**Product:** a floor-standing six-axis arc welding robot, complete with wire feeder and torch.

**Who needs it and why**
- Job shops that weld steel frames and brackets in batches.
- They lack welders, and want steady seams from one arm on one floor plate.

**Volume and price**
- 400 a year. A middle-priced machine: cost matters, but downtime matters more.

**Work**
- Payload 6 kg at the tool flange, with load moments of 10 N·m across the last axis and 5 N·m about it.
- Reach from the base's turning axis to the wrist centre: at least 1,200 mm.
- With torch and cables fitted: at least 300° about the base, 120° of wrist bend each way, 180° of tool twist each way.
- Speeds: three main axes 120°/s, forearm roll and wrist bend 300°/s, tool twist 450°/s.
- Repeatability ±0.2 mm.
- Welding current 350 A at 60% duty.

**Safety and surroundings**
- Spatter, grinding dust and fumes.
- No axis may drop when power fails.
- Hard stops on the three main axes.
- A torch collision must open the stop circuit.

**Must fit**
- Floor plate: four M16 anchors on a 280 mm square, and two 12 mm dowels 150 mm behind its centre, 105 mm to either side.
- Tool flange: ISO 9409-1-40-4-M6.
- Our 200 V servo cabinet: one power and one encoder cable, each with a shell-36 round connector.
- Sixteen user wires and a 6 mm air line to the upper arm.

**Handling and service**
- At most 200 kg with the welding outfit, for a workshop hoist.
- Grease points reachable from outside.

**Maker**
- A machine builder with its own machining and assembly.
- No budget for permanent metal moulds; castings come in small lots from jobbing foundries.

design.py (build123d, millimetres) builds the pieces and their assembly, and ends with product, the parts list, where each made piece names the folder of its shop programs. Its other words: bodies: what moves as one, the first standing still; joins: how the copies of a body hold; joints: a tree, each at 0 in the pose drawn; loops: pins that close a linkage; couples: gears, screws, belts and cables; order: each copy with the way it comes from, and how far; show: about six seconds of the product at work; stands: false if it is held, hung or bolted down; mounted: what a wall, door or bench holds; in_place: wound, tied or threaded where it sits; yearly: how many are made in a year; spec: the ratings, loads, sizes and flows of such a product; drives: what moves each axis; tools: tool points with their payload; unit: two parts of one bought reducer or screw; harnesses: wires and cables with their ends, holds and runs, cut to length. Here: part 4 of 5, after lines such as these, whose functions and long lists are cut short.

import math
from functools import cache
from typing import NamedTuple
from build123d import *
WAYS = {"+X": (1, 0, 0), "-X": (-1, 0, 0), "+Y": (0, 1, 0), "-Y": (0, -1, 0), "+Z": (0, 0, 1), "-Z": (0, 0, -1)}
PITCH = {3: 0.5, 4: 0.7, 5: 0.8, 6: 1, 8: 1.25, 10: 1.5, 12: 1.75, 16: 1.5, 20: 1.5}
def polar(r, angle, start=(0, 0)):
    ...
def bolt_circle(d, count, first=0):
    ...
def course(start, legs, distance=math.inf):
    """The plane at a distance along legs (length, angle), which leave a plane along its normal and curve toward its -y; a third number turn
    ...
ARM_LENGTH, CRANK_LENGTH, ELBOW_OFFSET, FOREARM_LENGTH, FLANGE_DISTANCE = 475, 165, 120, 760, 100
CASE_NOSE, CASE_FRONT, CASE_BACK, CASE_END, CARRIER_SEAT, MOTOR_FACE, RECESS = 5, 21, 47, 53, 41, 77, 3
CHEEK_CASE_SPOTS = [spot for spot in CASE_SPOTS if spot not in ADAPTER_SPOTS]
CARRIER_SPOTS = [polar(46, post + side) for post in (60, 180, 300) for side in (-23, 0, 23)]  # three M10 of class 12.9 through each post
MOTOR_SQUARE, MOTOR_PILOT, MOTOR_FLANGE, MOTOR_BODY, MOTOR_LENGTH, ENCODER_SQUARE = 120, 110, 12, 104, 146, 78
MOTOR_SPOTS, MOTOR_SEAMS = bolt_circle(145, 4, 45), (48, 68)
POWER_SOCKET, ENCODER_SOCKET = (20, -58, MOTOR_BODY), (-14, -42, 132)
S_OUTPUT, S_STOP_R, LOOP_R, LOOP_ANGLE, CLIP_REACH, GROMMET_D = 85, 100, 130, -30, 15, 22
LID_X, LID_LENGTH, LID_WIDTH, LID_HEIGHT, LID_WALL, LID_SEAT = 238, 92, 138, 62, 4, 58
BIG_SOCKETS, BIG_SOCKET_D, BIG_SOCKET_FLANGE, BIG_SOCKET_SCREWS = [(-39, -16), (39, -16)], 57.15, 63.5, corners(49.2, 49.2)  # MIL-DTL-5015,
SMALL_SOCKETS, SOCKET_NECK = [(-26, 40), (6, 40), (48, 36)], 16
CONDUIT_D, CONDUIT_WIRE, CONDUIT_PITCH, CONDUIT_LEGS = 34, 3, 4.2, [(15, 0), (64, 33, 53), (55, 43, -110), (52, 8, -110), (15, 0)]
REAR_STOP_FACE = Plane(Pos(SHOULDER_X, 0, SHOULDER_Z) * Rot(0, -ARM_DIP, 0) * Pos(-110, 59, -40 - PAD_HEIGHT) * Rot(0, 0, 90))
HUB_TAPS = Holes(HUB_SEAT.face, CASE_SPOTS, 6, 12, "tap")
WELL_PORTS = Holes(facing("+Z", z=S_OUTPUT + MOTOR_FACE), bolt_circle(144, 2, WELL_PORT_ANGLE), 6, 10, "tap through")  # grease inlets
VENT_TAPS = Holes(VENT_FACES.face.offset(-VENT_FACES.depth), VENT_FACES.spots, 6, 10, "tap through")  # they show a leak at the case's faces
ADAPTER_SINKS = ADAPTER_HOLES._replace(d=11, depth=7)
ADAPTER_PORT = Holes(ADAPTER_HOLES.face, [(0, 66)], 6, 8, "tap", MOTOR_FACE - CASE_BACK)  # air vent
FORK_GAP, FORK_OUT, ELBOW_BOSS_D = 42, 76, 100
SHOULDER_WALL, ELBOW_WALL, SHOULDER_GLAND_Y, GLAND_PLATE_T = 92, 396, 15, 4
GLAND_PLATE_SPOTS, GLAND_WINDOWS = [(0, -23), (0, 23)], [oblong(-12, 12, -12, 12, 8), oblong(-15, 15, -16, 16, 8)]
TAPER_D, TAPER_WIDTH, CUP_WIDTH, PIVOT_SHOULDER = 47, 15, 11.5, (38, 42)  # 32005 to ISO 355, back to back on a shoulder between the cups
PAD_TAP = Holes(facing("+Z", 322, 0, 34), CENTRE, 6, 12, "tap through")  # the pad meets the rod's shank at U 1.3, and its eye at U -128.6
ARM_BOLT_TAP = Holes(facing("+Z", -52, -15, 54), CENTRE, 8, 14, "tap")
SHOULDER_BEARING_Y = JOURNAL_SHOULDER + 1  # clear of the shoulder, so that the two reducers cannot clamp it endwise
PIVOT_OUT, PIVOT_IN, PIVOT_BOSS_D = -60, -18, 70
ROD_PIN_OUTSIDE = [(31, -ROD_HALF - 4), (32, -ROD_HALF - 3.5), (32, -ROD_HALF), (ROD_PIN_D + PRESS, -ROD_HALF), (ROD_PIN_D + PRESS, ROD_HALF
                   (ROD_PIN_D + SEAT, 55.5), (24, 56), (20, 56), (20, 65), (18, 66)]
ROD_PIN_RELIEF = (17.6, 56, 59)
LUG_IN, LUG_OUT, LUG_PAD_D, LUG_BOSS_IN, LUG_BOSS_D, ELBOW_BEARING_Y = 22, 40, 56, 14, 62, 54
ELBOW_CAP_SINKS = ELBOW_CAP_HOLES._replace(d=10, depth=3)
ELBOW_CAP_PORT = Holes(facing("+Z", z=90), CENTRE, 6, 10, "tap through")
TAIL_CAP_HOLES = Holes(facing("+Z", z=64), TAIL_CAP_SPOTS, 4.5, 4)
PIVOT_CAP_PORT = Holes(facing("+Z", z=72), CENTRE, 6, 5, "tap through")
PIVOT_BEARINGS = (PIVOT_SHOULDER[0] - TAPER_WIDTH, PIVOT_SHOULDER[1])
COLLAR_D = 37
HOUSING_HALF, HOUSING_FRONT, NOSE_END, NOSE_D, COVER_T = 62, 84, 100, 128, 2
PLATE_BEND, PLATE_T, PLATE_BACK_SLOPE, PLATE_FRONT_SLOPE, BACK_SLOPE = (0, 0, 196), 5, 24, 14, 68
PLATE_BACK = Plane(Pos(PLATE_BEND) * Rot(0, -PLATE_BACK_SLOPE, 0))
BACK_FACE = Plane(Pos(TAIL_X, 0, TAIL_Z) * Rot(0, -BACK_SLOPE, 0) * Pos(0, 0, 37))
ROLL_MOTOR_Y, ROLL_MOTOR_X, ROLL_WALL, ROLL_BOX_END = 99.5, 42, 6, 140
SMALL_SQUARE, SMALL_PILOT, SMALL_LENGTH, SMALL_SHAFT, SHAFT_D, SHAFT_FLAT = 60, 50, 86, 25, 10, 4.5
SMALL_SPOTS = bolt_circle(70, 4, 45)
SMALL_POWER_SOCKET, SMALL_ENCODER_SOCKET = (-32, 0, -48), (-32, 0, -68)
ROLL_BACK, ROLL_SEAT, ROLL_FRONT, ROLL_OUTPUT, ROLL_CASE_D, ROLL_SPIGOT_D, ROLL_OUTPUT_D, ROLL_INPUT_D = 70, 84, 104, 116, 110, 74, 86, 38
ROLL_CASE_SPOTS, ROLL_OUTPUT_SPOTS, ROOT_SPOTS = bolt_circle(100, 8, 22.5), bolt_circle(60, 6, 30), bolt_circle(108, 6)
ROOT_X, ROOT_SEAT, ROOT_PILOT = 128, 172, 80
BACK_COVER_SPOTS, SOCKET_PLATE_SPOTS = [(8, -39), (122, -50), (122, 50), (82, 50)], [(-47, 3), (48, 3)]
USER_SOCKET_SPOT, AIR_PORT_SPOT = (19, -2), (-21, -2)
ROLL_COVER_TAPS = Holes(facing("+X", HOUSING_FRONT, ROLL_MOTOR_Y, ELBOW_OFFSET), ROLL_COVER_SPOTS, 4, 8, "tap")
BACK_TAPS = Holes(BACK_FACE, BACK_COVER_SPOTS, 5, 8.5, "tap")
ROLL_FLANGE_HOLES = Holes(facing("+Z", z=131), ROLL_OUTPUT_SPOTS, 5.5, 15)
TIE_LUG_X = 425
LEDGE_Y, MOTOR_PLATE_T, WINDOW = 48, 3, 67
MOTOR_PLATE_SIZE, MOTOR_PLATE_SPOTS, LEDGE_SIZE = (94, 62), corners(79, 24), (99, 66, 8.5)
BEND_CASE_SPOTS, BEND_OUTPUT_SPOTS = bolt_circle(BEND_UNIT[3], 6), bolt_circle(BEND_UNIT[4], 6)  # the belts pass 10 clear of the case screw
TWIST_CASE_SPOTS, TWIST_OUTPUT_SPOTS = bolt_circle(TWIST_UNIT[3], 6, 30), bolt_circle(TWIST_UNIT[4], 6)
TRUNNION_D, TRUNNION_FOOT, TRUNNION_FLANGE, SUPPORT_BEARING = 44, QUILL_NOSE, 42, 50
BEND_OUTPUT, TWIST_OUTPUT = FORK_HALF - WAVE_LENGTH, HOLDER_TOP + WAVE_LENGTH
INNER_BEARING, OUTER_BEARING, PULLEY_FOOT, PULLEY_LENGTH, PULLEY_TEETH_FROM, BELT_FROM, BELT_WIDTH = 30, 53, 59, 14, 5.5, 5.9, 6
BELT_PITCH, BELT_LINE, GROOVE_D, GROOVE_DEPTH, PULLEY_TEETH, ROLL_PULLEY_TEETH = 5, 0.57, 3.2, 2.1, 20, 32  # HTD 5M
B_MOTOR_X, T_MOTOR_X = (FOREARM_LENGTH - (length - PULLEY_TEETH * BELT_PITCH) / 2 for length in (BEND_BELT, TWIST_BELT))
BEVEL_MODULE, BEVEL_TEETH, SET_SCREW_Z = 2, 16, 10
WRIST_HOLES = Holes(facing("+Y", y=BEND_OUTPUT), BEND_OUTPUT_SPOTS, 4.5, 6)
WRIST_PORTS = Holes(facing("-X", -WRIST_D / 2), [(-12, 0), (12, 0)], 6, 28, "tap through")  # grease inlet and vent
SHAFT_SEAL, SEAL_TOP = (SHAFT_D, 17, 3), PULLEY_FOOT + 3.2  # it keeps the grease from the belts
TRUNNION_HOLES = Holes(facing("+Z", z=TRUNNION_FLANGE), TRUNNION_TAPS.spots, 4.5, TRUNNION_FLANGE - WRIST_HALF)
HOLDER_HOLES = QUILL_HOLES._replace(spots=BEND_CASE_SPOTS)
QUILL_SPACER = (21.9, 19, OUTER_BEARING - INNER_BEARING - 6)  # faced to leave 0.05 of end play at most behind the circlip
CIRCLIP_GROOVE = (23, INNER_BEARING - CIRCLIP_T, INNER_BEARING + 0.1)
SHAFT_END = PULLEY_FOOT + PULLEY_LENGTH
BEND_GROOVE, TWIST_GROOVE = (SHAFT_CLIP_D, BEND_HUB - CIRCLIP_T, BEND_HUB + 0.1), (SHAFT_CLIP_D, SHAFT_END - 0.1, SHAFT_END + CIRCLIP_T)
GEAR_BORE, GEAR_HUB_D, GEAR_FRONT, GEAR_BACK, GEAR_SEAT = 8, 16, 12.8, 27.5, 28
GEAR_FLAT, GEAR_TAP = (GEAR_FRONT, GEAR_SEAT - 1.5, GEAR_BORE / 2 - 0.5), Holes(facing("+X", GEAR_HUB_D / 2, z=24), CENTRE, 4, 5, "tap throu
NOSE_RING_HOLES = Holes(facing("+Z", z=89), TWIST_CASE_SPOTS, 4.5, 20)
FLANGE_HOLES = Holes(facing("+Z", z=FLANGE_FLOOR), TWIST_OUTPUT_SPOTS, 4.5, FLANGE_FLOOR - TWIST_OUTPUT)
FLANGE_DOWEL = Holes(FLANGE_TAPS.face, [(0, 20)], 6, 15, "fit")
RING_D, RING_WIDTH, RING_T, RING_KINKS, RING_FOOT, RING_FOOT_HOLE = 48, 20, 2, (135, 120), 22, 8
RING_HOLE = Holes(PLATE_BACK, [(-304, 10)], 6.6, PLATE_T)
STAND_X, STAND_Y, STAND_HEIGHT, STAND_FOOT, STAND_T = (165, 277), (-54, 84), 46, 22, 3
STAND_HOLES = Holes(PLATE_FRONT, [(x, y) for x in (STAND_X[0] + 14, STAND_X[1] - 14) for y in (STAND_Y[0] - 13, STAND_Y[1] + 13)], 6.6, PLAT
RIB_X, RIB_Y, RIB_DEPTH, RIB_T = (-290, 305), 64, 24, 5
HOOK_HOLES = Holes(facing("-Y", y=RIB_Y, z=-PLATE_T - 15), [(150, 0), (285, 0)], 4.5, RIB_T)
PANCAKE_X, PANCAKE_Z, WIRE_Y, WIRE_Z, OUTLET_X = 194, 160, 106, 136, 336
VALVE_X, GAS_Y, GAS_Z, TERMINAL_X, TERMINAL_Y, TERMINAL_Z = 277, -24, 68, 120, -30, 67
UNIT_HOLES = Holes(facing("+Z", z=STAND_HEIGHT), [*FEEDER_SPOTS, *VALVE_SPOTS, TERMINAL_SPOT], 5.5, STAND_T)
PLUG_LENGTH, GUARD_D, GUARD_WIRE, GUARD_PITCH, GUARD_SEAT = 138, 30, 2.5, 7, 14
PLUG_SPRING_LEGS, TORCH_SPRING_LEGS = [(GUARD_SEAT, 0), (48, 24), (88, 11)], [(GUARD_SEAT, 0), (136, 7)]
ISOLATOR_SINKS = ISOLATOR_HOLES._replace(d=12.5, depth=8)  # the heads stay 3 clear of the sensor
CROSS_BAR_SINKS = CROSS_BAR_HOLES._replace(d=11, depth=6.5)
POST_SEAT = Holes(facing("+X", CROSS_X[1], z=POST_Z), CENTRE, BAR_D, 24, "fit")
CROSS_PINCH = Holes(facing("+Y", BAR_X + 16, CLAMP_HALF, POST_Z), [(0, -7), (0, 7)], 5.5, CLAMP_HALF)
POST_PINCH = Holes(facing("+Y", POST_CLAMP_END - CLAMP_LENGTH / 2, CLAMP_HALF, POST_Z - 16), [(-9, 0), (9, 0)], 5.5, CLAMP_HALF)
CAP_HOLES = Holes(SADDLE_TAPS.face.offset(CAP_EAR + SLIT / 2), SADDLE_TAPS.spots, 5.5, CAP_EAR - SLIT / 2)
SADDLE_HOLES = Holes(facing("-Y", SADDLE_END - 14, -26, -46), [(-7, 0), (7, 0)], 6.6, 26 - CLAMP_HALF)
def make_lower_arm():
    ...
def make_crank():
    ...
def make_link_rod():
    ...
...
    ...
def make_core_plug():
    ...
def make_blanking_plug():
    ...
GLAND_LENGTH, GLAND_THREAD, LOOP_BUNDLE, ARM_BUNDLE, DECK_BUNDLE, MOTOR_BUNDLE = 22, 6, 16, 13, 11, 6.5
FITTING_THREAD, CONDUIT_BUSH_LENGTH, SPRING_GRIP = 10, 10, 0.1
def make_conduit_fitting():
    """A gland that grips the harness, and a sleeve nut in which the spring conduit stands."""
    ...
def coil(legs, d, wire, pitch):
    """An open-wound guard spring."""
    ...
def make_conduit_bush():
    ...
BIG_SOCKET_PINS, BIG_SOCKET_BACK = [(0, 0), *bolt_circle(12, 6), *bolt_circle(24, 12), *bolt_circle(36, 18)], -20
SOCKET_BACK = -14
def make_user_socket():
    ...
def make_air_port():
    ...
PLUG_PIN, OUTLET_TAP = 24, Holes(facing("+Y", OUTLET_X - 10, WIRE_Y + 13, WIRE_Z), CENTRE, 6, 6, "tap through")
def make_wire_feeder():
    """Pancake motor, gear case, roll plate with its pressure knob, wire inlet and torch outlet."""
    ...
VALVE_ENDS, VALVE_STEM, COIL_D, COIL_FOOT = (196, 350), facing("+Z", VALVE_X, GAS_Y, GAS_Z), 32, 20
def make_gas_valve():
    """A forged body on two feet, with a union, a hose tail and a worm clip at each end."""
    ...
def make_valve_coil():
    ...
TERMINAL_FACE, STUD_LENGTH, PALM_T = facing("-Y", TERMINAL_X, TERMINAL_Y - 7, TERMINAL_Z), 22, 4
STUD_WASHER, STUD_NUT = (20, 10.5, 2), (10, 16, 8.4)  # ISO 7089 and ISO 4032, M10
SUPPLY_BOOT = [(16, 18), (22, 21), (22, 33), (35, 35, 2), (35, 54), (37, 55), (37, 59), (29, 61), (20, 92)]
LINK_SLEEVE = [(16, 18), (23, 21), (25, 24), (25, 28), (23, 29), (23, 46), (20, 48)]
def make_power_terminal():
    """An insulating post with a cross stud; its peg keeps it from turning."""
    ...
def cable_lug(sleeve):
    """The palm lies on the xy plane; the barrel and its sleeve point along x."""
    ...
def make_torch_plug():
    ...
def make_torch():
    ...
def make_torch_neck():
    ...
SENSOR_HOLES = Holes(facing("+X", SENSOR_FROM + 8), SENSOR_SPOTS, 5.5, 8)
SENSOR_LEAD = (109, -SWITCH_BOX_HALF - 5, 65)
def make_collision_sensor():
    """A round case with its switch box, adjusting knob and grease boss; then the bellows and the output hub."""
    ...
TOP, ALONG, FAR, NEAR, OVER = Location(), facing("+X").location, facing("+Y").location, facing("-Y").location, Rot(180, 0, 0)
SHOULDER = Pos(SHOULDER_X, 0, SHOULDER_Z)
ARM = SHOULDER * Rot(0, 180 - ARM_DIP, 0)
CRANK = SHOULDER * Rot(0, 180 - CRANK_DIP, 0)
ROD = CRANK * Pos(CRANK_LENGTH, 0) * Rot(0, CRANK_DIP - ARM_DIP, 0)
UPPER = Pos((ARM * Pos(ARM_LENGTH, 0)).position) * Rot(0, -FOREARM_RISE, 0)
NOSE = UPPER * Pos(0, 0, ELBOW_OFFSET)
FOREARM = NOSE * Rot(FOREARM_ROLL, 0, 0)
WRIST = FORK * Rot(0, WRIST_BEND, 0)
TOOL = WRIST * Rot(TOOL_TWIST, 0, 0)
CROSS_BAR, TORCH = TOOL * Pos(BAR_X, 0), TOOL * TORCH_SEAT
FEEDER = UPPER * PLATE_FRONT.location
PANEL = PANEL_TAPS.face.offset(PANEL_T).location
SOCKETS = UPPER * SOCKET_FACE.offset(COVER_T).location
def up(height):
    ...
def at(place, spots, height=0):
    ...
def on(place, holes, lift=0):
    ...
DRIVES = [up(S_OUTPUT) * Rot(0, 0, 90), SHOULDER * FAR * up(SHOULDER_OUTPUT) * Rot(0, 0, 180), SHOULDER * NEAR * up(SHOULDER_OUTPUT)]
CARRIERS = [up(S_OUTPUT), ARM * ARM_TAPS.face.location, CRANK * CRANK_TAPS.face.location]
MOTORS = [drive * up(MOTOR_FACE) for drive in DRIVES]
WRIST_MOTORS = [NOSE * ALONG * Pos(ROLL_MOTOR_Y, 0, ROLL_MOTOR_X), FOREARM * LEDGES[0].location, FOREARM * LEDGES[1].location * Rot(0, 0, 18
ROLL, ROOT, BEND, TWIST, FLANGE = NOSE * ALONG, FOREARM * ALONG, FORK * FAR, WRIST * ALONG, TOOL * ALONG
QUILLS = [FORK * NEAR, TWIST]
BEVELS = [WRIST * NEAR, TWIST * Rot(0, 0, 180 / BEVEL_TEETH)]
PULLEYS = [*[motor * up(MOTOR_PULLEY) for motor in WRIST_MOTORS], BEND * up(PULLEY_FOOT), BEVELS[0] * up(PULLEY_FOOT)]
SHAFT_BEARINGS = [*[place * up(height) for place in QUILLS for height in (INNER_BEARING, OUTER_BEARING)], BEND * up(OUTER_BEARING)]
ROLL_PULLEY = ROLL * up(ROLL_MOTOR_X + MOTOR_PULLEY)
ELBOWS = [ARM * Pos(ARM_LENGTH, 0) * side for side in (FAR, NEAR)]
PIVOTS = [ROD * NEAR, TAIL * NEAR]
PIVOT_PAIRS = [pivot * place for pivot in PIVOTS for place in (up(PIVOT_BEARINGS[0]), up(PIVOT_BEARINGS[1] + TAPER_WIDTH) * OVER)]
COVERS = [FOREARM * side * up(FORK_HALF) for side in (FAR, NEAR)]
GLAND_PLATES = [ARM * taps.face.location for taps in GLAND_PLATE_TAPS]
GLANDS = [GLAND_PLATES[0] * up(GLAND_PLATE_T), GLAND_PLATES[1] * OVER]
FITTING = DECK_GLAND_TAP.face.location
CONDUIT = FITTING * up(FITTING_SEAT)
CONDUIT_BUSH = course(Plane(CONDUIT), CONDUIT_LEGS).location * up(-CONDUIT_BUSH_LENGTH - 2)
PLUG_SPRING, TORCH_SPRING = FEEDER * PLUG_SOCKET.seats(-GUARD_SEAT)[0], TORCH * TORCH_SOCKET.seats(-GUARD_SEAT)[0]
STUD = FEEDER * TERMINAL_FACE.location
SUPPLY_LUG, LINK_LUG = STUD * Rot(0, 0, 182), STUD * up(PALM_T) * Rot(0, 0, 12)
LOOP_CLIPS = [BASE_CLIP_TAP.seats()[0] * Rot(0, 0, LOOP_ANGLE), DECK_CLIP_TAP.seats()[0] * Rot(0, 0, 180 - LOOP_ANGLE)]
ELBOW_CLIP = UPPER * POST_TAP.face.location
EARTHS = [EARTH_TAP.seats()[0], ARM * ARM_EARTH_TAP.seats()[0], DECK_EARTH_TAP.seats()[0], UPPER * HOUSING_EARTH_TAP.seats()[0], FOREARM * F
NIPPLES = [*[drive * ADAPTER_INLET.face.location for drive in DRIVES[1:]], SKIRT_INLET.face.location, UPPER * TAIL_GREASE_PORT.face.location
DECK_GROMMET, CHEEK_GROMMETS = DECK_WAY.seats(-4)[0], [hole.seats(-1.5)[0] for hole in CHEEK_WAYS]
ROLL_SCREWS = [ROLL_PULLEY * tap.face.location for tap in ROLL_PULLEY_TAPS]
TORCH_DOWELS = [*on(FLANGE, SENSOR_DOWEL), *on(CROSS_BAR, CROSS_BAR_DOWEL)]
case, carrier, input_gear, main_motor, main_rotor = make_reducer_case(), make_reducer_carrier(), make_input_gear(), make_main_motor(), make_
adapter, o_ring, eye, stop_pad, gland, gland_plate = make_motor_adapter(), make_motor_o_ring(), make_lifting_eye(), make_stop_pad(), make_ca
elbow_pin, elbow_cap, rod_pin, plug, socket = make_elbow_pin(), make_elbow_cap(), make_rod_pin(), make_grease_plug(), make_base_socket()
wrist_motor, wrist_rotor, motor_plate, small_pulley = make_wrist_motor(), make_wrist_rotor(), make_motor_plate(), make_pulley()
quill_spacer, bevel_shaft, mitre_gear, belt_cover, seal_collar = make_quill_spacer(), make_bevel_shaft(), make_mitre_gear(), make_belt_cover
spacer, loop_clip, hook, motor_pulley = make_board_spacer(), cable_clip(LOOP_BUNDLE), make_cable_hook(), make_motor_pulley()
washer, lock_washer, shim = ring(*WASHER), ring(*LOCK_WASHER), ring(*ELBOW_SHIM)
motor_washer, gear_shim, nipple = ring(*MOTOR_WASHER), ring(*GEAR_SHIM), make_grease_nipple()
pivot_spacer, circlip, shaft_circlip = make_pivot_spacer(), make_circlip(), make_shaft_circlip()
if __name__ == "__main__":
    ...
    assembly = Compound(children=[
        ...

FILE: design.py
        *[p * cap_screw(10, 60) for place in CARRIERS for p in at(place, CARRIER_SPOTS, CARRIER_SEAT)],  # Carrier screw
        *[p * cap_screw(6, 35) for p in HUB_TAPS.seats(CASE_BACK - CASE_FRONT)],  # Hub screw
        *[p * cap_screw(6, 40) for place in DRIVES[1:] for p in at(place, CHEEK_CASE_SPOTS, CASE_BACK)],  # Case screw
        *[p * adapter for p in DRIVES[1:]],  # Motor adapter
        *[p * cap_screw(6, 60) for place in DRIVES[1:] for p in on(place, ADAPTER_SINKS, -ADAPTER_SINKS.depth)],  # Adapter screw
        *[p * plug for place in DRIVES[1:] for p in on(place, ADAPTER_PORT)],  # Adapter plug
        *[p * nipple for p in NIPPLES],  # Grease nipple
        *[p * plug for p in VENT_TAPS.seats()],  # Vent plug
        *[p * plug for p in WELL_PORTS.seats()],  # Well plug
        *[p * main_motor for p in MOTORS],  # Main motor
        *[p * main_rotor for p in MOTORS],  # Main rotor
        *[p * up(0.8) * o_ring for p in MOTORS],  # Motor O-ring
        *[p * cap_screw(8, 25) for place in MOTORS for p in at(place, MOTOR_SPOTS, MOTOR_FLANGE)],  # Motor screw
        ARM * make_lower_arm(),  # Lower arm-1
        *[p * gland_plate for p in GLAND_PLATES],  # Gland plate
        *[p * cap_screw(5, 12) for place in GLAND_PLATES for p in at(place, GLAND_PLATE_SPOTS, GLAND_PLATE_T)],  # Gland plate screw
        *[p * gland for p in GLANDS],  # Cable gland
        FITTING * make_conduit_fitting(),  # Conduit fitting-1
        CONDUIT * coil(CONDUIT_LEGS, CONDUIT_D, CONDUIT_WIRE, CONDUIT_PITCH),  # Spring conduit-1
        CONDUIT_BUSH * make_conduit_bush(),  # Conduit bush-1
        *[p * stop_pad for p in (ARM * PAD_TAP.face.location, REAR_STOP_FACE.location)],  # Stop pad
        ARM * ARM_BOLT_TAP.face.location * make_stop_bolt(),  # Stop bolt-1
        CRANK * make_crank(),  # Crank-1
        SHOULDER * FAR * up(SHOULDER_BEARING_Y) * inner_ring("6010"),  # Shoulder inner ring-1
        SHOULDER * FAR * up(SHOULDER_BEARING_Y) * outer_ring("6010"),  # Shoulder outer ring-1
        ROD * make_link_rod(),  # Link rod-1
        *[p * rod_pin for p in PIVOTS],  # Rod pin
        *[p * up(-PIVOT_IN) * lip_seal(COLLAR_D, TAPER_D, 4) for p in PIVOTS],  # Pivot seal
        *[p * inner_ring("32005") for p in PIVOT_PAIRS],  # Pivot cone
        *[p * outer_ring("32005") for p in PIVOT_PAIRS],  # Pivot cup
        *[p * seal_collar for p in PIVOTS],  # Seal collar
        *[p * up(PIVOT_SHOULDER[0]) * pivot_spacer for p in PIVOTS],  # Pivot spacer
        *[p * up(PIVOT_BEARINGS[1] + TAPER_WIDTH) * nut(20, 30, 8) for p in PIVOTS],  # Pivot nut
        PIVOTS[0] * make_crank_cap(),  # Crank cap-1
        PIVOTS[1] * make_tail_cap(),  # Tail cap-1
        *[p * cap_screw(4, 12) for p in on(PIVOTS[1], TAIL_CAP_HOLES)],  # Tail cap screw
        *[p * plug for place in PIVOTS for p in on(place, PIVOT_CAP_PORT)],  # Pivot plug
        *[p * elbow_pin for p in ELBOWS],  # Elbow pin
        *[p * up(FORK_GAP + 2) * lip_seal(32, TAPER_D, 7) for p in ELBOWS],  # Elbow seal
        *[p * up(ELBOW_BEARING_Y) * inner_ring("32005") for p in ELBOWS],  # Elbow cone
        *[p * up(ELBOW_BEARING_Y) * outer_ring("32005") for p in ELBOWS],  # Elbow cup
        *[p * up(ELBOW_BEARING_Y + TAPER_WIDTH) * shim for p in ELBOWS],  # Elbow shim
        *[p * elbow_cap for p in ELBOWS],  # Elbow cap
        *[p * cap_screw(5, 14) for place in ELBOWS for p in on(place, ELBOW_CAP_SINKS, -ELBOW_CAP_SINKS.depth)],  # Elbow cap screw
        *[p * plug for place in ELBOWS for p in on(place, ELBOW_CAP_PORT)],  # Elbow plug
        UPPER * make_elbow_housing(),  # Elbow housing-1
        UPPER * BACK_FACE.location * make_back_cover(),  # Back cover-1
        *[p * cap_screw(5, 8) for p in on(UPPER, BACK_TAPS, COVER_T)],  # Back cover screw
        SOCKETS * up(-COVER_T) * make_socket_plate(),  # Socket plate-1
        *[p * cap_screw(4, 10) for p in at(SOCKETS, SOCKET_PLATE_SPOTS)],  # Socket plate screw
        SOCKETS * Pos(USER_SOCKET_SPOT) * make_user_socket(),  # User socket-1
        SOCKETS * Pos(AIR_PORT_SPOT) * make_air_port(),  # Air port-1
        *[p * nut(16, 24, 8) for p in at(SOCKETS, [USER_SOCKET_SPOT, AIR_PORT_SPOT], -COVER_T - 8)],  # Port nut
        UPPER * ROLL_COVER_TAPS.face.location * make_roll_cover(),  # Roll cover-1
        UPPER * ROLL_COVER_TAPS.face.location * make_blanking_plug(),  # Blanking plug-1
        *[p * cap_screw(4, 8) for p in on(UPPER, ROLL_COVER_TAPS, COVER_T)],  # Roll cover screw
        *[p * wrist_motor for p in WRIST_MOTORS],  # Wrist motor
        *[p * wrist_rotor for p in WRIST_MOTORS],  # Wrist rotor
        *[p * motor_washer for p in at(WRIST_MOTORS[0], SMALL_SPOTS, ROLL_WALL)],  # Roll motor washer
        *[p * cap_screw(4, 14) for p in at(WRIST_MOTORS[0], SMALL_SPOTS, ROLL_WALL + MOTOR_WASHER[2])],  # Roll motor screw
        *[p * motor_pulley for p in PULLEYS[1:3]],  # Motor pulley
        *[p * small_pulley for p in PULLEYS[3:] + PULLEYS[:1]],  # Pulley
        *[p * Pos(SHAFT_FLAT + 6, 0, HUB_SCREW_Z if k in (1, 2) else SET_SCREW_Z) * ALONG * set_screw(3, 6) for k, p in enumerate(PULLEYS)],  # Pulley screw
        ROLL_PULLEY * make_roll_pulley(),  # Roll pulley-1
        *[p * set_screw(3, 6) for p in ROLL_SCREWS],  # Roll pulley screw
        ROLL_PULLEY * up(BELT_FROM) * belt(ROLL_PULLEY_TEETH, ROLL_MOTOR_Y),  # Roll belt-1
        ROLL * make_roll_case(),  # Roll case-1
        ROOT * make_roll_output(),  # Roll output-1
        ROLL * make_roll_wave_generator(),  # Roll wave generator-1
        *[p * cap_screw(4, 30) for p in at(ROLL, ROLL_CASE_SPOTS, ROLL_FRONT)],  # Roll case screw
        ROOT * make_roll_flange(),  # Roll flange-1
        *[p * cap_screw(5, 25) for p in on(ROOT, ROLL_FLANGE_HOLES)],  # Roll flange screw
        ROLL * make_cable_tube(),  # Cable tube-1
        FOREARM * make_forearm(),  # Forearm-1
        *[p * cap_screw(6, 55) for p in at(ROOT, ROOT_SPOTS, ROOT_SEAT)],  # Root screw
        *[p * motor_plate for p in WRIST_MOTORS[1:]],  # Motor plate
        *[p * cap_screw(4, 10) for place in WRIST_MOTORS[1:] for p in at(place, SMALL_SPOTS, MOTOR_PLATE_T)],  # Wrist motor screw
        *[p * cap_screw(4, 10) for place in WRIST_MOTORS[1:] for p in at(place, MOTOR_PLATE_SPOTS, MOTOR_PLATE_T)],  # Motor plate screw
        PULLEYS[1] * up(BELT_FROM) * belt(PULLEY_TEETH, FOREARM_LENGTH - B_MOTOR_X),  # Bend belt-1
        PULLEYS[2] * up(BELT_FROM) * Rot(0, 0, 180) * belt(PULLEY_TEETH, FOREARM_LENGTH - T_MOTOR_X),  # Twist belt-1
        *[p * belt_cover for p in COVERS],  # Belt cover
        *[p * cap_screw(4, 20) for place in COVERS for p in on(place, COVER_HOLES)],  # Belt cover screw
        BEND * up(BEND_OUTPUT) * make_bend_case(),  # Bend case-1
        WRIST * FAR * up(BEND_OUTPUT) * make_bend_output(),  # Bend output-1
        BEND * make_bend_wave_generator(),  # Bend wave generator-1
        BEND * make_bend_shaft(),  # Bend shaft-1
        BEND * make_bearing_holder(),  # Bearing holder-1
        BEND * up(BEND_OUTPUT + 2) * inner_ring("688"),  # Pilot inner ring-1
        BEND * up(BEND_OUTPUT + 2) * outer_ring("688"),  # Pilot outer ring-1
        *[p * cap_screw(4, 20) for p in on(BEND, HOLDER_HOLES)],  # Bend case screw
        WRIST * make_wrist_body(),  # Wrist body-1
        *[p * set_screw(6, 6) for p in on(WRIST, WRIST_PORTS, -0.6)],  # Wrist plug
        *[p * OVER * cap_screw(4, 12) for p in on(WRIST, WRIST_HOLES, -WRIST_HOLES.depth)],  # Bend output screw
        QUILLS[0] * up(SUPPORT_BEARING) * inner_ring("6808"),  # Wrist inner ring-1
        QUILLS[0] * up(SUPPORT_BEARING) * outer_ring("6808"),  # Wrist outer ring-1
        WRIST * NEAR * make_trunnion(),  # Trunnion-1
        *[p * cap_screw(4, 12) for p in on(WRIST * NEAR, TRUNNION_HOLES)],  # Trunnion screw
        QUILLS[0] * make_bearing_retainer(),  # Bearing retainer-1
        *[p * up(SEAL_TOP) * OVER * lip_seal(*SHAFT_SEAL) for p in (BEND, QUILLS[0])],  # Shaft seal
        QUILLS[1] * make_quill(),  # Quill-1
        *[p * up(OUTER_BEARING - QUILL_SPACER[2]) * quill_spacer for p in QUILLS],  # Quill spacer
        *[p * inner_ring("6900") for p in SHAFT_BEARINGS],  # Shaft inner ring
        *[p * outer_ring("6900") for p in SHAFT_BEARINGS],  # Shaft outer ring
        *[p * up(CIRCLIP_GROOVE[1]) * circlip for p in BEVELS],  # Circlip
        *[p * bevel_shaft for p in BEVELS],  # Bevel shaft
        *[p * mitre_gear for p in BEVELS],  # Mitre gear
        *[p * up(GEAR_BACK) * gear_shim for p in BEVELS],  # Mitre shim
        *[p * GEAR_TAP.seats(-0.5)[0] * set_screw(4, 4) for p in BEVELS],  # Mitre screw
        *[p * cap_screw(4, 12) for p in on(QUILLS[0], HOLDER_HOLES)],  # Retainer screw
        TWIST * up(TWIST_OUTPUT) * OVER * make_twist_case(),  # Twist case-1
        FLANGE * up(TWIST_OUTPUT) * OVER * make_twist_output(),  # Twist output-1
        BEVELS[1] * make_twist_wave_generator(),  # Twist wave generator-1
        *[p * shaft_circlip for p in (BEND * up(BEND_GROOVE[1]), BEVELS[1] * up(SHAFT_END))],  # Shaft circlip
        TWIST * make_nose_ring(),  # Nose ring-1
        *[p * cap_screw(4, 40) for p in on(TWIST, NOSE_RING_HOLES)],  # Nose screw
        FLANGE * make_tool_flange(),  # Tool flange-1
        FLANGE * up(TWIST_OUTPUT) * make_core_plug(),  # Core plug-1
        *[p * cap_screw(4, 10) for p in on(FLANGE, FLANGE_HOLES)],  # Tool flange screw
        FLANGE * FLANGE_DOWEL.seats(-6)[0] * dowel(6, 12),  # Dowel-1
        *[p * up(-5) * dowel(4, 10) for p in TORCH_DOWELS],  # Torch dowel
        FLANGE * make_torch_isolator(),  # Torch isolator-1
        *[p * washer for p in on(FLANGE, ISOLATOR_SINKS, -ISOLATOR_SINKS.depth)],  # Isolator washer
        *[p * button_screw(6, 12) for p in on(FLANGE, ISOLATOR_SINKS, WASHER[2] - ISOLATOR_SINKS.depth)],  # Isolator screw
        TOOL * make_collision_sensor(),  # Collision sensor-1
        *[p * cap_screw(5, 20) for p in on(TOOL, SENSOR_HOLES)],  # Sensor screw
        CROSS_BAR * make_cross_bar(),  # Cross bar-1
        *[p * cap_screw(6, 30) for p in on(CROSS_BAR, CROSS_BAR_SINKS, -CROSS_BAR_SINKS.depth)],  # Bar screw
        TOOL * make_cross_clamp(),  # Cross clamp-1
        TOOL * POST_SEAT.seats(-POST_SEAT.depth)[0] * make_torch_post(),  # Torch post-1
        TOOL * make_post_clamp(),  # Post clamp-1
        *[p * cap_screw(5, 25) for p in on(TOOL, CROSS_PINCH) + on(TOOL, POST_PINCH)],  # Pinch screw
        TORCH * make_torch_saddle(),  # Torch saddle-1
        *[p * cap_screw(6, 25) for p in on(TORCH, SADDLE_HOLES)],  # Saddle screw
        TORCH * make_saddle_cap(),  # Saddle cap-1
        *[p * cap_screw(5, 20) for p in on(TORCH, CAP_HOLES)],  # Saddle cap screw
        TORCH * make_torch(),  # Torch-1
        TORCH * make_torch_neck(),  # Torch neck-1
        TORCH_SPRING * coil(TORCH_SPRING_LEGS, GUARD_D, GUARD_WIRE, GUARD_PITCH),  # Torch spring-1
        UPPER * make_feeder_plate(),  # Feeder plate-1
        *[p * cap_screw(6, 16) for p in on(UPPER, PLATE_HOLES)],  # Plate screw
        UPPER * RING_HOLE.seats()[0] * Rot(0, 0, 180) * make_cable_ring(),  # Cable ring-1
        UPPER * RING_HOLE.seats(-PLATE_T)[0] * OVER * cap_screw(6, 16),  # Ring screw-1
        UPPER * RING_HOLE.seats(RING_T)[0] * lock_nut(6),  # Ring nut-1
        FEEDER * make_plate_rib(),  # Plate rib-1
        *[p * hook for p in on(FEEDER, HOOK_HOLES)],  # Cable hook
        *[p * OVER * lock_nut(4) for p in on(FEEDER, HOOK_HOLES, -RIB_T)],  # Hook nut
        FEEDER * make_feeder_stand(),  # Feeder stand-1
        *[p * OVER * button_screw(6, 16) for p in on(UPPER, STAND_HOLES, -PLATE_T)],  # Stand screw
        *[p * lock_nut(6) for p in on(UPPER, STAND_HOLES, STAND_T)],  # Stand nut
        *[p * OVER * cap_screw(5, 10) for p in on(FEEDER, UNIT_HOLES, -STAND_T)],  # Feeder screw
        FEEDER * make_wire_feeder(),  # Wire feeder-1
        FEEDER * make_gas_valve(),  # Gas valve-1
        FEEDER * VALVE_STEM.location * up(COIL_FOOT) * make_valve_coil(),  # Valve coil-1
        FEEDER * make_power_terminal(),  # Power terminal-1
        SUPPLY_LUG * cable_lug(SUPPLY_BOOT),  # Supply lug-1
        LINK_LUG * cable_lug(LINK_SLEEVE),  # Link lug-1
        STUD * up(2 * PALM_T) * ring(*STUD_WASHER),  # Terminal washer-1
        STUD * up(2 * PALM_T + STUD_WASHER[2]) * nut(*STUD_NUT),  # Terminal nut-1
        PLUG_SPRING * coil(PLUG_SPRING_LEGS, GUARD_D, GUARD_WIRE, GUARD_PITCH),  # Plug spring-1
        FEEDER * make_torch_plug(),  # Torch plug-1
        FEEDER * OUTLET_TAP.seats(1)[0] * set_screw(6, 6),  # Outlet screw-1
    ])


# ---------------------------------------------------------------- the product

RED, BLACK, GREY, ZINC, STEEL, ALUMINIUM = "#a3222f paint", "#1d1f24 paint", "dark grey paint", "zinc steel", "steel", "aluminium"
IRON, CAST_ALLOY, BAR_ALLOY, SHEET_ALLOY, SHEET, SHAFT_STEEL = "cast iron", "aluminium A356", "aluminium 6061-T6", "aluminium 5052-H32", "steel DC01", "alloy steel 42CrMo4"
MAIN_RATIO, ROLL_RATIO, BEND_RATIO, TWIST_RATIO = 141, 50, 80, 50
MAIN_DRIVE = {"rated": 395, "peak": 1000, "speed": 120, "brake": True}
REDUCER = f"cycloidal reducer, RV-42N size, {MAIN_RATIO}:1, 412 N m, with its main bearings and input gear"
MAIN_MOTOR = "AC servo motor 200 V 1 kW, 3.3 N m, 3000 rpm, 120 mm flange, with 24 V brake and absolute encoder"
WRIST_MOTOR = "flat AC servo motor 200 V 100 W, 0.318 N m at 3000 rpm, 4500 rpm at most, 60 mm flange, with 24 V brake and absolute encoder"
ROLL_REDUCER = f"hollow-shaft strain wave reducer, size 25, {ROLL_RATIO}:1, with crossed-roller bearing and seals"
BEND_REDUCER = f"flat strain wave reducer, size 20, {BEND_RATIO}:1, 24 N m rated, 51 peak, with crossed-roller bearing and seal"
TWIST_REDUCER = f"flat strain wave reducer, size 17, {TWIST_RATIO}:1, 11 N m rated, 23 peak, with crossed-roller bearing and seal"
GAS_VALVE = "gas solenoid valve 24 V 5 W with hose fittings"
PULLEY_NAMES = ["Pulley-3", "Motor pulley-1", "Motor pulley-2", "Pulley-1", "Pulley-2"]
# Cap screws are of class 12.9. Screws in tapped holes go in with thread locker, which also seals those that reach a grease room; no join names it
SCREWS = {"Panel screw": "M5x10", "Socket screw": "M4x8", "Board screw": "M3x6", "Lid screw": "M4x65", "Clip screw": "M5x10", "Gear screw": "M5x30",
          "Carrier screw": "M10x60", "Hub screw": "M6x35", "Case screw": "M6x40", "Adapter screw": "M6x60", "Motor screw": "M8x25", "Gland plate screw": "M5x12",
          "Tail cap screw": "M4x12", "Elbow cap screw": "M5x14", "Back cover screw": "M5x8", "Socket plate screw": "M4x10", "Roll cover screw": "M4x8",
          "Roll motor screw": "M4x14", "Roll case screw": "M4x30", "Roll flange screw": "M5x25", "Root screw": "M6x55", "Wrist motor screw": "M4x10",
          "Motor plate screw": "M4x10", "Belt cover screw": "M4x20", "Bend case screw": "M4x20", "Bend output screw": "M4x12", "Retainer screw": "M4x12",
          "Nose screw": "M4x40", "Tool flange screw": "M4x10", "Sensor screw": "M5x20", "Bar screw": "M6x30", "Pinch screw": "M5x25", "Saddle screw": "M6x25",
          "Plate screw": "M6x16", "Ring screw": "M6x16", "Saddle cap screw": "M5x20", "Feeder screw": "M5x10", "Earth screw": "M5x10",
          "Dog screw": "M10x25", "Bumper screw": "M12x20", "Trunnion screw": "M4x12"}


def point(place, *local):
    return [round(v, 3) for v in (place * Pos(*local)).position]


def way(place, *local):
    return [round(v, 6) for v in (place * Pos(*local)).position - place.position]


def copies(name, first, last):
    return [f"{name}-{k}" for k in range(first, last + 1)]


def made(name, material, finish):
    return {name: {"folder": name.lower().replace(" ", "_"), "material": material, "finish": finish}}


def bought(name, what, finish, grams, *threads, **more):
    return {name: {"bought": what, "finish": finish, "grams": grams, **({"threads": list(threads)} if threads else {}), **more}}


def tapped(holes):
    return [{"male": False, "d": holes.d, "pitch": PITCH[holes.d], "from": point(seat, 0, 0, 0), "to": point(seat, 0, 0, -holes.depth)} for seat in holes.seats()]


def thread(d, z0, z1, male=True):
    return {"male": male, "d": d, "pitch": PITCH[d], "from": [0, 0, z0], "to": [0, 0, z1]}


def hinge(name, fixed, moves, place, **more):
    return {"name": name, "type": "hinge", "on": fixed, "moves": moves, "at": point(place, 0, 0, 0), "axis": way(place, 0, 0, 1), **more}


def put(names, place=None, travel=60):
    """A step of assembly: the copies come in against a place's z, or along it if the travel is negative."""
    step = {"put": [names] if isinstance(names, str) else names}
    return step if place is None else {**step, "from": way(place, 0, 0, math.copysign(1, travel)), "travel": abs(travel)}


def group(name, place, travel, *steps):
    return [{"group": name, "steps": list(steps)}, put("@" + name, place, travel)]


def reducer(k):
    return [f"Reducer case-{k}", f"Reducer carrier-{k}"]


def shaft_bearing(k):
    return [f"Shaft inner ring-{k}", f"Shaft outer ring-{k}"]


def fit_main_motor(k):
    place = DRIVES[k - 1]
    built, straight_in = group(f"main motor {k}", place, 100, put([f"Main motor-{k}", f"Main rotor-{k}"]), put(f"Motor O-ring-{k}", place, -50),
                               put(f"Input gear-{k}", place, -50), put(f"Gear screw-{k}", place, -70))
    from_behind = {"put": straight_in["put"], "path": [[0, 0, 192], [-260, 0, 0]]}
    return [built, from_behind if k == 1 else straight_in, put(copies("Motor screw", 4 * k - 3, 4 * k), place, 160)]


def fit_shoulder_drive(k):
    place = DRIVES[k]
    return [*group(f"shoulder reducer {k}", place, 90, put(reducer(k + 1)), put(f"Reducer seal-{k + 1}", place, -20)),
            put(copies("Case screw", 12 * k - 11, 12 * k), place), put(copies("Carrier screw", 9 * k + 1, 9 * k + 9), place, 90), put(f"Motor adapter-{k}", place),
            put([*copies("Adapter screw", 4 * k - 3, 4 * k), f"Adapter plug-{k}"], place, 80), put(f"Grease nipple-{k}", NIPPLES[k - 1], 15), *fit_main_motor(k + 1)]


def fit_elbow_pivot(k):
    place = ELBOWS[k - 1]
    return [put(f"Elbow pin-{k}", place), put(f"Elbow seal-{k}", place), put([f"Elbow cone-{k}", f"Elbow cup-{k}"], place), put(f"Elbow shim-{k}", place),
            put(f"Elbow cap-{k}", place), put([*copies("Elbow cap screw", 3 * k - 2, 3 * k), f"Elbow plug-{k}"], place)]


def fit_inner_bearing(k):
    return [put([f"Pivot cone-{2 * k - 1}", f"Pivot cup-{2 * k - 1}"], FAR, 30), put(f"Pivot seal-{k}", FAR, 20)]


def fit_rod_pivot(k, cap):
    place = PIVOTS[k - 1]
    return [put(f"Pivot spacer-{k}", place), put([f"Pivot cone-{2 * k}", f"Pivot cup-{2 * k}"], place), put(f"Pivot nut-{k}", place), put(cap, place, 30),
            put(f"Pivot plug-{k}", place, 20)]


def fit_earth(k, travel):
    return [put(f"Earth lock washer-{k}", EARTHS[k - 1], travel), put(f"Earth screw-{k}", EARTHS[k - 1], travel)]


def fit_pulley(k):
    return [put(PULLEY_NAMES[k - 1], PULLEYS[k - 1], 30), put(f"Pulley screw-{k}", PULLEYS[k - 1] * ALONG, 20)]


def fit_quill(k, sleeve):
    place = QUILLS[k - 1]
    return group(f"quill {k}", place, 70, put(sleeve), put(shaft_bearing(2 * k), place, -40), put(f"Quill spacer-{k}", place, -40),
                 *group(f"bevel shaft {k}", place, -60, put(f"Bevel shaft-{k}"), put(shaft_bearing(2 * k - 1), place, 50)), put(f"Circlip-{k}", place, -30),
                 put(f"Mitre shim-{k}", place, -30), put(f"Mitre gear-{k}", place, -30), put(f"Mitre screw-{k}", BEVELS[k - 1] * ALONG, 20))


def fit_wrist_motor(k):
    place = WRIST_MOTORS[k]
    return [*group(f"wrist motor {k}", place, 110, put([f"Wrist motor-{k + 1}", f"Wrist rotor-{k + 1}"]), put(f"Motor plate-{k}", place),
                   put(copies("Wrist motor screw", 4 * k - 3, 4 * k), place)),
            put(copies("Motor plate screw", 4 * k - 3, 4 * k), place)]


def pose(seconds, *angles, **more):
    return {"move": dict(zip("SLURBT", angles)), "seconds": seconds, **more}


def lead_end(copy, by, place, spot, out, **more):
    return {"on": copy, "by": by, "at": point(place, *spot), "out": way(place, *WAYS[out]), **more}


def open_end(spot, out=(1, 0, 0), place=FEEDER):
    """The supply from the welder is cut off here."""
    return {"by": "open", "body": "upper arm", "at": point(place, *spot), "out": way(place, *out)}


def solder_cups(copy, place, back, pins):
    return lead_end(copy, "solder", place, (0, 0, back), "-Z", pins={str(k): point(place, *pin, back) for k, pin in enumerate(pins, 1)})


def hold(place, spot, along, **by):
    return {**by, "at": point(place, *spot), "along": way(place, *along)}


def led(place, *spots):
    return [point(place, *spot) for spot in spots]


def through(place, legs, *distances):
    return [point(course(Plane(place), legs, distance).location, 0, 0, 0) for distance in distances]


def covered(cover, *via):
    return {"via": list(via), "cover": cover}

def motor_plugs():
    ends = {}
    for k, (axis, place) in enumerate(zip("SLU", MOTORS), 1):
        ends[f"{axis} power"] = lead_end(f"Main motor-{k}", "M17 7", place, POWER_SOCKET, "+Z", exit=way(place, 0, -1, 0), fitted_in_place=True)
        ends[f"{axis} encoder"] = lead_end(f"Main motor-{k}", "M12 8", place, ENCODER_SOCKET, "-Y", **({} if axis == "S" else {"exit": way(place, 0, 0, -1)}))
    for k, (axis, place) in enumerate(zip("RBT", WRIST_MOTORS), 1):
        ends[f"{axis} power"] = lead_end(f"Wrist motor-{k}", "Micro-Fit 2x3", place, SMALL_POWER_SOCKET, "-X", row=way(place, 0, 1, 0))
        ends[f"{axis} encoder"] = lead_end(f"Wrist motor-{k}", "Nano-Fit 2x4", place, SMALL_ENCODER_SOCKET, "-X", row=way(place, 0, 1, 0))
    return ends


def axis_wires(k, axis):
    size, amps, brake = ("AWG18", 5.5, 0.4) if k < 3 else ("AWG24", 0.9, 0.3)
    power = [(f"{axis} phase U", size, "red", amps), (f"{axis} phase V", size, "white", amps), (f"{axis} phase W", size, "blue", amps), ("PE", size, "green-yellow", 0),
             (f"{axis} brake +", "AWG24", "brown", brake), (f"{axis} brake -", "AWG24", "black", brake)]
    encoder = [("+5V", "red", 0.15), ("0V", "black", 0.15)]
    return [*[[net, f"power.{6 * k + n}", f"{axis} power.{n}", f"{gauge} {colour} PTFE 600 V", load] for n, (net, gauge, colour, load) in enumerate(power, 1)],
            *[[net, f"encoders.{5 * k + n}", f"{axis} encoder.{n}", f"AWG26 {colour} PTFE", load] for n, (net, colour, load) in enumerate(encoder, 1)],
            ["VBAT", f"battery.{2 * k + 1}", f"{axis} encoder.5", "AWG26 orange PTFE", 0.001], ["GND", f"battery.{2 * k + 2}", f"{axis} encoder.6", "AWG26 grey PTFE", 0.001]]


def data_pair(k, axis):
    cores = [(f"{axis} data +", 3, "blue", 0.01), (f"{axis} data -", 4, "white", 0.01), (f"{axis} screen", 7, "screen", 0)]
    return {"kind": "2x0.14 screened twisted pair, PTFE robot cable", "d": 2.4, "from": "encoders", "to": f"{axis} encoder",
            "cores": [[net, str(5 * k + n), str(pin), colour, load] for n, (net, pin, colour, load) in enumerate(cores, 3)]}


def earth_ring(k, out, **more):
    return lead_end(f"Earth screw-{k}", "ring M5", EARTHS[k - 1], (0, 0, 0), out, row=way(EARTHS[k - 1], 0, 0, 1), **more)


# Rails, all from the controller's cabinet but the last: 200 V three-phase from six servo amplifiers (S, L, U 5.5 A, 17 A peak; R, B, T 0.9 A, 2.8 A peak),
# 24 V 2.1 A from the brake outputs, 5 V 0.9 A from the encoder inputs, and 3.6 V 0.3 mA from the battery board.
# Each motor and its brake take six pins of the power socket and a plug on the motor; the plugs that stand in the open are sealed round ones.
# Each encoder takes five pins of the encoder socket (supply, a twisted data pair and its screen) and two of the battery board.
# Sixteen 24 V user wires and an air line run from the base to the elbow. The stop buttons, on cabinet and pendant, and the collision sensor's
# break contact cut the amplifiers and the brake supply. Feeder motor (24 V 3.3 A), gas valve (24 V 0.2 A) and arc are fed by the welder.
# Base, turret, lower arm, elbow housing and forearm each have an earth screw on one AWG16 chain, 0.06 ohm to its end.
# The harness is laid and clipped in the open base, and its loop is clipped under the deck while the turret hangs over it. Its free end then goes ahead of
# the work: it is drawn through each link before that link is closed, and the glands are tightened last.
EARTH_CHAIN = ["power.37", "earth.1", "turret earth.1", "arm earth.1", "elbow earth.1", "forearm earth.1"]
CLIP_EYE = (CLIP_REACH, 0, LOOP_BUNDLE / 2 + 2)
S_LOOP = [(-75, 52), (-125, 54), (-155, 85), (-165, 145), (-155, 205), (-125, 235), (-75, 235)]  # angle and height
# Above the conduit the harness makes one free turn round the shoulder axis, which winds up as the lower arm swings forward
L_LOOP = [(-56, 38, -12), (-42, 39, 50), (4, 28, 78), (40, 16, 45), (18, 11, 2), (-25, 13, -12)]
ARM_HARNESS = {
    "name": "Arm", "after": "Base plug-1",
    "ends": {
        "power": solder_cups("Base socket-1", PANEL * Pos(BIG_SOCKETS[0]), BIG_SOCKET_BACK, BIG_SOCKET_PINS),
        "encoders": solder_cups("Base socket-2", PANEL * Pos(BIG_SOCKETS[1]), BIG_SOCKET_BACK, BIG_SOCKET_PINS),
        "air in": lead_end("Air inlet-1", "fitting", PANEL, (*SMALL_SOCKETS[0], SOCKET_BACK), "-Z"),
        "signal in": solder_cups("Signal inlet-1", PANEL * Pos(SMALL_SOCKETS[1]), SOCKET_BACK, bolt_circle(5, 2)),
        "user in": solder_cups("User inlet-1", PANEL * Pos(SMALL_SOCKETS[2]), SOCKET_BACK, bolt_circle(5, 4) + bolt_circle(11, 10)),
        "battery": {"board": "Battery board-1", "ref": "J1"},
        "earth": earth_ring(1, "+Y"), "arm earth": earth_ring(2, "-Y", after="@lower arm"), "turret earth": earth_ring(3, "+Y", after="@turret"),
        "elbow earth": earth_ring(4, "+Y"), "forearm earth": earth_ring(5, "-X"),
        "user out": solder_cups("User socket-1", SOCKETS * Pos(USER_SOCKET_SPOT), SOCKET_BACK, bolt_circle(5, 5) + bolt_circle(11, 11)),
        "air out": lead_end("Air port-1", "fitting", SOCKETS, (*AIR_PORT_SPOT, SOCKET_BACK), "-Z"),
        **motor_plugs(),
    },
    "holds": {
        "box": hold(TOP, (165, -12, 62), (-0.9, -0.42, -0.12)),
        "floor": hold(LOOP_CLIPS[0], CLIP_EYE, (0, -1, 0), by="Loop clip-1", after="Clip screw-1"),
        "ceiling": hold(LOOP_CLIPS[1], CLIP_EYE, (0, 1, 0), by="Loop clip-2", after="@turret"),
        "under deck": hold(TOP, (126, -30, 222), (0.1, 0.9, -0.42)),
        "deck way": hold(DECK_GROMMET, (0, 0, -6), (0, 0, 1), by="Turret grommet-1"),
        "on deck": hold(TOP, (124, 0, 300), (0, 0, 1)),
        **{f"{axis} cheek": hold(CHEEK_GROMMETS[k], (0, 0, -6), (0, 0, 1), by=f"Cheek grommet-{k + 1}") for k, axis in enumerate("LU")},
        **{f"{axis} fork": hold(CHEEK_GROMMETS[k], (0, 0, 20), (0, 0, 1)) for k, axis in enumerate("LU")},
        "deck": hold(FITTING, (0, 0, 22), (0, 0, 1), by="Conduit fitting-1"),
        "conduit": hold(CONDUIT_BUSH, (0, 0, CONDUIT_BUSH_LENGTH / 2), (0, 0, 1), by="Conduit bush-1"),
        "shoulder": hold(GLANDS[0], (0, 0, GLAND_LENGTH - 6), (0, 0, -1), by="Cable gland-1"),
        "arm": hold(GLANDS[1], (0, 0, 4), (0, 0, -1), by="Cable gland-2"),
        "earth fork": hold(GLAND_PLATES[1], (0, 0, 10), (0, 0, 1)),
        "elbow": hold(ELBOW_CLIP, (CLIP_REACH, 0, ARM_BUNDLE / 2 + 2), (0, 1, 0), by="Elbow clip-1"),
        "housing": hold(ELBOW_CLIP, (CLIP_REACH, 12, ARM_BUNDLE / 2 + 2), (0, 1, 0)),
        "forearm": hold(FOREARM, (TIE_LUG_X, 0, 0), (1, 0, 0), tie="Forearm-1"),
        "wrist": hold(FOREARM, (442, 0, 0), (1, 0, 0)),
        "T fork": hold(FOREARM, (595, 8, 36), (1, 0, 0)),
    },
    "runs": [
        *[[end, length, "box"] for end, length in (("power", 120), ("encoders", 125), ("air in", 135), ("signal in", 130), ("user in", 145))],
        covered("braid", "battery", 215, [LID_X, 30, 180], [LID_X, 45, 160], [LID_X, 45, 125], "box"),
        ["earth", 190, [LID_X - 22, 56, 158], [LID_X - 6, 48, 160], [LID_X - 6, 46, 125], "box"],
        covered("braid", "box", 79, "floor", 750, *[[*polar(LOOP_R, angle), z] for angle, z in S_LOOP], "ceiling"),
        covered("sleeve", "ceiling", 41, "under deck", 54, "deck way", 38, "on deck"), ["on deck", 55, "turret earth"],
        covered("sleeve", "on deck", 70, "S power"), covered("sleeve", "on deck", 49, "S encoder"),
        covered("sleeve", "on deck", 218, [138, 40, 345], [142, 72, 368], [128, 98, 398], "L cheek", 26, "L fork"), covered("sleeve", "on deck", 205, [116, -90, 400], "U cheek", 26, "U fork"),
        *[covered("sleeve", f"{axis} fork", length, f"{axis} {plug}") for axis in "LU" for plug, length in (("power", 175), ("encoder", 150))],
        covered("sleeve", "under deck", 160, [118, 25, 205], "deck"),
        covered("braid", "deck", 218, *through(CONDUIT, CONDUIT_LEGS, 30, 76, 122, 165), "conduit", 378, *led(SHOULDER, *L_LOOP), "shoulder"),
        covered("braid", "shoulder", 335, "arm", 14, "earth fork", 178, *led(UPPER, (-2, 0, 20)), "elbow", 12, "housing"),
        ["earth fork", 40, "arm earth"],
        ["housing", 78, "R power"], ["housing", 88, "R encoder"], ["housing", 110, "user out"], ["housing", 170, "air out"],
        covered("braid", "housing", 435, *led(NOSE, (43, 0, 3), (131, 0, 0)), "forearm", 17, "wrist"),
        ["wrist", 75, "B power"], ["wrist", 100, "B encoder"], covered("braid", "wrist", 190, *led(FOREARM, (482, 0, 36)), "T fork"),
        ["T fork", 70, "T power"], ["T fork", 90, "T encoder"], ["housing", 110, "elbow earth"], ["wrist", 90, "forearm earth"],
    ],
    "wires": [
        *[["PE", first, second, "AWG16 green-yellow PTFE flex"] for first, second in zip(EARTH_CHAIN, EARTH_CHAIN[1:])],
        *[wire for k, axis in enumerate("SLURBT") for wire in axis_wires(k, axis)],
        *[[f"user {n}", f"user in.{n}" if n <= 14 else f"signal in.{n - 14}", f"user out.{n}", "AWG26 yellow PTFE", 1] for n in range(1, 17)],
    ],
    "cables": [{"kind": "PU air hose", "d": 6, "from": "air in", "to": "air out"}, *[data_pair(k, axis) for k, axis in enumerate("SLURBT")]],
}
PLUG_TIP, TORCH_TIP = course(Plane(PLUG_SPRING), PLUG_SPRING_LEGS).location, course(Plane(TORCH_SPRING), TORCH_SPRING_LEGS).location
ARCH = [(150, 90, 1145), (255, 70, 1150), (355, 50, 1110), (430, 40, 1030), (470, 35, 950), (490, 35, 850)]


def single(name, kind, d, first, last, *via):
    return {"name": name, "ends": {"a": first, "b": last}, "runs": [["a", *via, "b"]], "cables": [{"kind": kind, "d": d, "from": "a", "to": "b"}]}


WELDING_LINES = [
    # The torch cable is a hose pack: three fine-stranded leads (350 A at 60% duty, 270 A without end) lie loose in a sleeve, round a stiff core hose that holds the arch.
    {"name": "Torch cable",
     "ends": {"feeder": lead_end("Torch plug-1", "mould", PLUG_SPRING, (0, 0, 0), "+Z"), "torch": lead_end("Torch-1", "mould", TORCH_SPRING, (0, 0, 0), "+Z")},
     "runs": [covered("sleeve", "feeder", 1005, *through(PLUG_SPRING, PLUG_SPRING_LEGS, 60, 140), *led(TOP, *ARCH), *through(TORCH_SPRING, TORCH_SPRING_LEGS, 140, 60), "torch")],
     "wires": [["arc", f"feeder.{n}", f"torch.{n}", "16 mm2 black silicone flex", 90] for n in (1, 2, 3)],
     "cables": [{"kind": "black core hose 12x6 for the gas and the welding wire's liner", "d": 12, "from": "feeder", "to": "torch"}]},
    {"name": "Sensor lead",
     "ends": {"sensor": lead_end("Collision sensor-1", "lead", TOOL, SENSOR_LEAD, "+X"), "controller": open_end((250, 128, -40), (0.6, -0.3, 0.75))},
     "holds": {"torch tie": hold(TORCH_TIP, (0, -18.5, -10.5), (0, 0, 1), tie="Torch spring-1"), "plug tie": hold(PLUG_TIP, (0, -18.5, -10.5), (0, 0, -1), tie="Plug spring-1")},
     "runs": [["sensor", 400, *led(TOOL, (190, -28, 45), (228, -26, 80), (224, -26, 150), (200, -28, 195), (150, -10, 218)), "torch tie",
               750, *[[x, y - 18 - aside, z] for (x, y, z), aside in zip(ARCH[::-1], (15, 35, 50, 50, 35, 15))], "plug tie",
               460, *led(FEEDER, (468, 128, 112), (330, 138, 115), (285, 128, 20)), "controller"]],
     "cables": [{"kind": "2x0.25 screened robot cable", "d": 6, "from": "sensor", "to": "controller", "cores": [["stop in", "1", "1", "brown", 0.1], ["stop out", "2", "2", "blue", 0.1]]}]},
    single("Welding link", "welding cable 70 mm2", 18, lead_end("Link lug-1", "mould", LINK_LUG, (LINK_SLEEVE[-1][1], 0, PALM_T / 2), "+X"),
           lead_end("Wire feeder-1", "mould", FEEDER * Pos(306, WIRE_Y, WIRE_Z) * Rot(-50, 0, 0), (0, -13, 0), "-Y"),
           320, *led(FEEDER, (213, -44, 102), (250, -40, 160), (294, 15, 186))),
    single("Welding supply", "welding cable 70 mm2", 18, lead_end("Supply lug-1", "mould", SUPPLY_LUG, (SUPPLY_BOOT[-1][1], 0, PALM_T / 2), "+X"),
           open_end((SUPPLY_BOOT[-1][1] + 14, 0, PALM_T / 2), (-1, 0, 0), SUPPLY_LUG), 14),
    single("Gas link", "black rubber gas hose", 11, lead_end("Gas valve-1", "fitting", FEEDER, (VALVE_ENDS[1], GAS_Y, GAS_Z), "+X"),
           lead_end("Wire feeder-1", "fitting", FEEDER, (318, WIRE_Y, WIRE_Z - 13), "-Z"), 450, *led(FEEDER, (412, -22, 35), (400, 10, -42), (342, 75, -20))),
    single("Gas supply", "black rubber gas hose", 11, lead_end("Gas valve-1", "fitting", FEEDER, (VALVE_ENDS[0], GAS_Y, GAS_Z), "-X"), open_end((-33, -16, 45), (0.97, 0, 0.24)), 233,
           *led(FEEDER, (125, -14, GAS_Z))),
    {"name": "Feeder leads",
     "ends": {"motor": lead_end("Wire feeder-1", "lead", FEEDER, (PANCAKE_X - 16, -2, PANCAKE_Z - 12), "-Y"),
              "valve": lead_end("Valve coil-1", "lead", FEEDER, (VALVE_X - COIL_D / 2, GAS_Y, GAS_Z + 26), "-X"), "welder": open_end((37, -84, -60))},
     "holds": {"fork": hold(FEEDER, (146, -84, 25), (0, -0.2, -0.98))},
     "runs": [["motor", 165, *led(FEEDER, (165, -16, 115), (158, -50, 88)), "fork"], ["valve", 160, *led(FEEDER, (215, -45, 75), (175, -68, 60)), "fork"],
              covered("grey tape", "fork", 225, *led(FEEDER, (132, -86, -50), (99, -84, -100)), "welder")],
     "wires": [["feed +", "welder.1", "motor.1", "AWG18 red", 3.3], ["feed -", "welder.2", "motor.2", "AWG18 white", 3.3],
               ["gas +", "welder.3", "valve.1", "AWG20 black", 0.2], ["gas -", "welder.4", "valve.2", "AWG20 black", 0.2]]},
]

BACK, ROOF = UPPER * BACK_FACE.location, UPPER * PLATE_BACK.location

product = {
    "name": "Six-axis arc welding robot",
    "yearly": 400,
    "pieces": {
        **made("Base", IRON, RED), **made("Battery lid", CAST_ALLOY, RED), **made("Connector panel", SHEET, ZINC), **made("Battery board", "FR4", "green"),
        **made("Turret", IRON, RED), **made("Motor adapter", BAR_ALLOY, RED), **made("Lower arm", CAST_ALLOY, RED), **made("Gland plate", "mild steel S235", ZINC),
        **made("Crank", "ductile iron", RED), **made("Link rod", "ductile iron", RED), **made("Elbow pin", SHAFT_STEEL, "blackened steel"),
        "Rod pin": {"folder": "rod_pin", "material": SHAFT_STEEL, "finish": "blackened steel", "threads": [thread(20, ROD_PIN_OUTSIDE[-1][1], ROD_PIN_RELIEF[2])]},
        **made("Stop pin", SHAFT_STEEL, "blackened steel"), **made("Stop dog", SHAFT_STEEL, "blackened steel"), **made("Pivot spacer", "steel C45", STEEL),
        **made("Seal collar", "steel C45", STEEL), **made("Crank cap", BAR_ALLOY, RED), **made("Tail cap", BAR_ALLOY, RED), **made("Elbow cap", BAR_ALLOY, RED),
        **made("Elbow housing", CAST_ALLOY, RED), **made("Back cover", SHEET, RED), **made("Socket plate", SHEET, RED), **made("Roll cover", SHEET, RED),
        **made("Motor pulley", BAR_ALLOY, ALUMINIUM), **made("Pulley", BAR_ALLOY, ALUMINIUM), **made("Roll pulley", BAR_ALLOY, ALUMINIUM), **made("Roll flange", BAR_ALLOY, RED),
        **made("Cable tube", "acetal (POM)", "white plastic"), **made("Forearm", CAST_ALLOY, RED), **made("Motor plate", SHEET, ZINC), **made("Belt cover", CAST_ALLOY, RED),
        **made("Bend shaft", SHAFT_STEEL, STEEL), **made("Bearing holder", BAR_ALLOY, ALUMINIUM), **made("Wrist body", CAST_ALLOY, RED),
        **made("Trunnion", "steel C45", STEEL), **made("Bearing retainer", BAR_ALLOY, ALUMINIUM),
        **made("Quill", "aluminium 7075-T6", ALUMINIUM), **made("Quill spacer", "steel C45", STEEL), **made("Bevel shaft", SHAFT_STEEL, STEEL),
        **made("Nose ring", BAR_ALLOY, RED), **made("Tool flange", "steel C45", "blackened steel"), **made("Torch isolator", "phenolic laminate", "#2b2622 plastic"),
        **made("Cross bar", BAR_ALLOY, GREY), **made("Cross clamp", BAR_ALLOY, GREY), **made("Torch post", BAR_ALLOY, GREY), **made("Post clamp", BAR_ALLOY, GREY),
        **made("Torch saddle", BAR_ALLOY, GREY), **made("Saddle cap", BAR_ALLOY, GREY),
        **made("Feeder plate", SHEET_ALLOY, ALUMINIUM), **made("Plate rib", SHEET_ALLOY, ALUMINIUM), **made("Cable ring", SHEET, ZINC), **made("Feeder stand", SHEET, ZINC),
        **bought("Reducer case", REDUCER, "blackened steel", 2200), **bought("Reducer carrier", REDUCER, STEEL, 3900), **bought("Input gear", REDUCER, STEEL, 200),
        **bought("Main motor", MAIN_MOTOR, BLACK, 4800), **bought("Main rotor", MAIN_MOTOR, STEEL, 1400, *tapped(ROTOR_TAP)),
        **bought("Wrist motor", WRIST_MOTOR, BLACK, 720, *tapped(SMALL_MOTOR_TAPS)), **bought("Wrist rotor", WRIST_MOTOR, STEEL, 180),
        **bought("Roll case", ROLL_REDUCER, STEEL, 680), **bought("Roll output", ROLL_REDUCER, STEEL, 540, *tapped(ROLL_OUTPUT_TAPS)),
        **bought("Roll wave generator", ROLL_REDUCER, STEEL, 240),
        **bought("Bend case", BEND_REDUCER, STEEL, 390), **bought("Bend output", BEND_REDUCER, STEEL, 160, *tapped(wave_taps(BEND_OUTPUT_SPOTS))),
        **bought("Bend wave generator", BEND_REDUCER, STEEL, 90),
        **bought("Twist case", TWIST_REDUCER, STEEL, 290), **bought("Twist output", TWIST_REDUCER, STEEL, 110, *tapped(wave_taps(TWIST_OUTPUT_SPOTS))),
        **bought("Twist wave generator", TWIST_REDUCER, STEEL, 60),
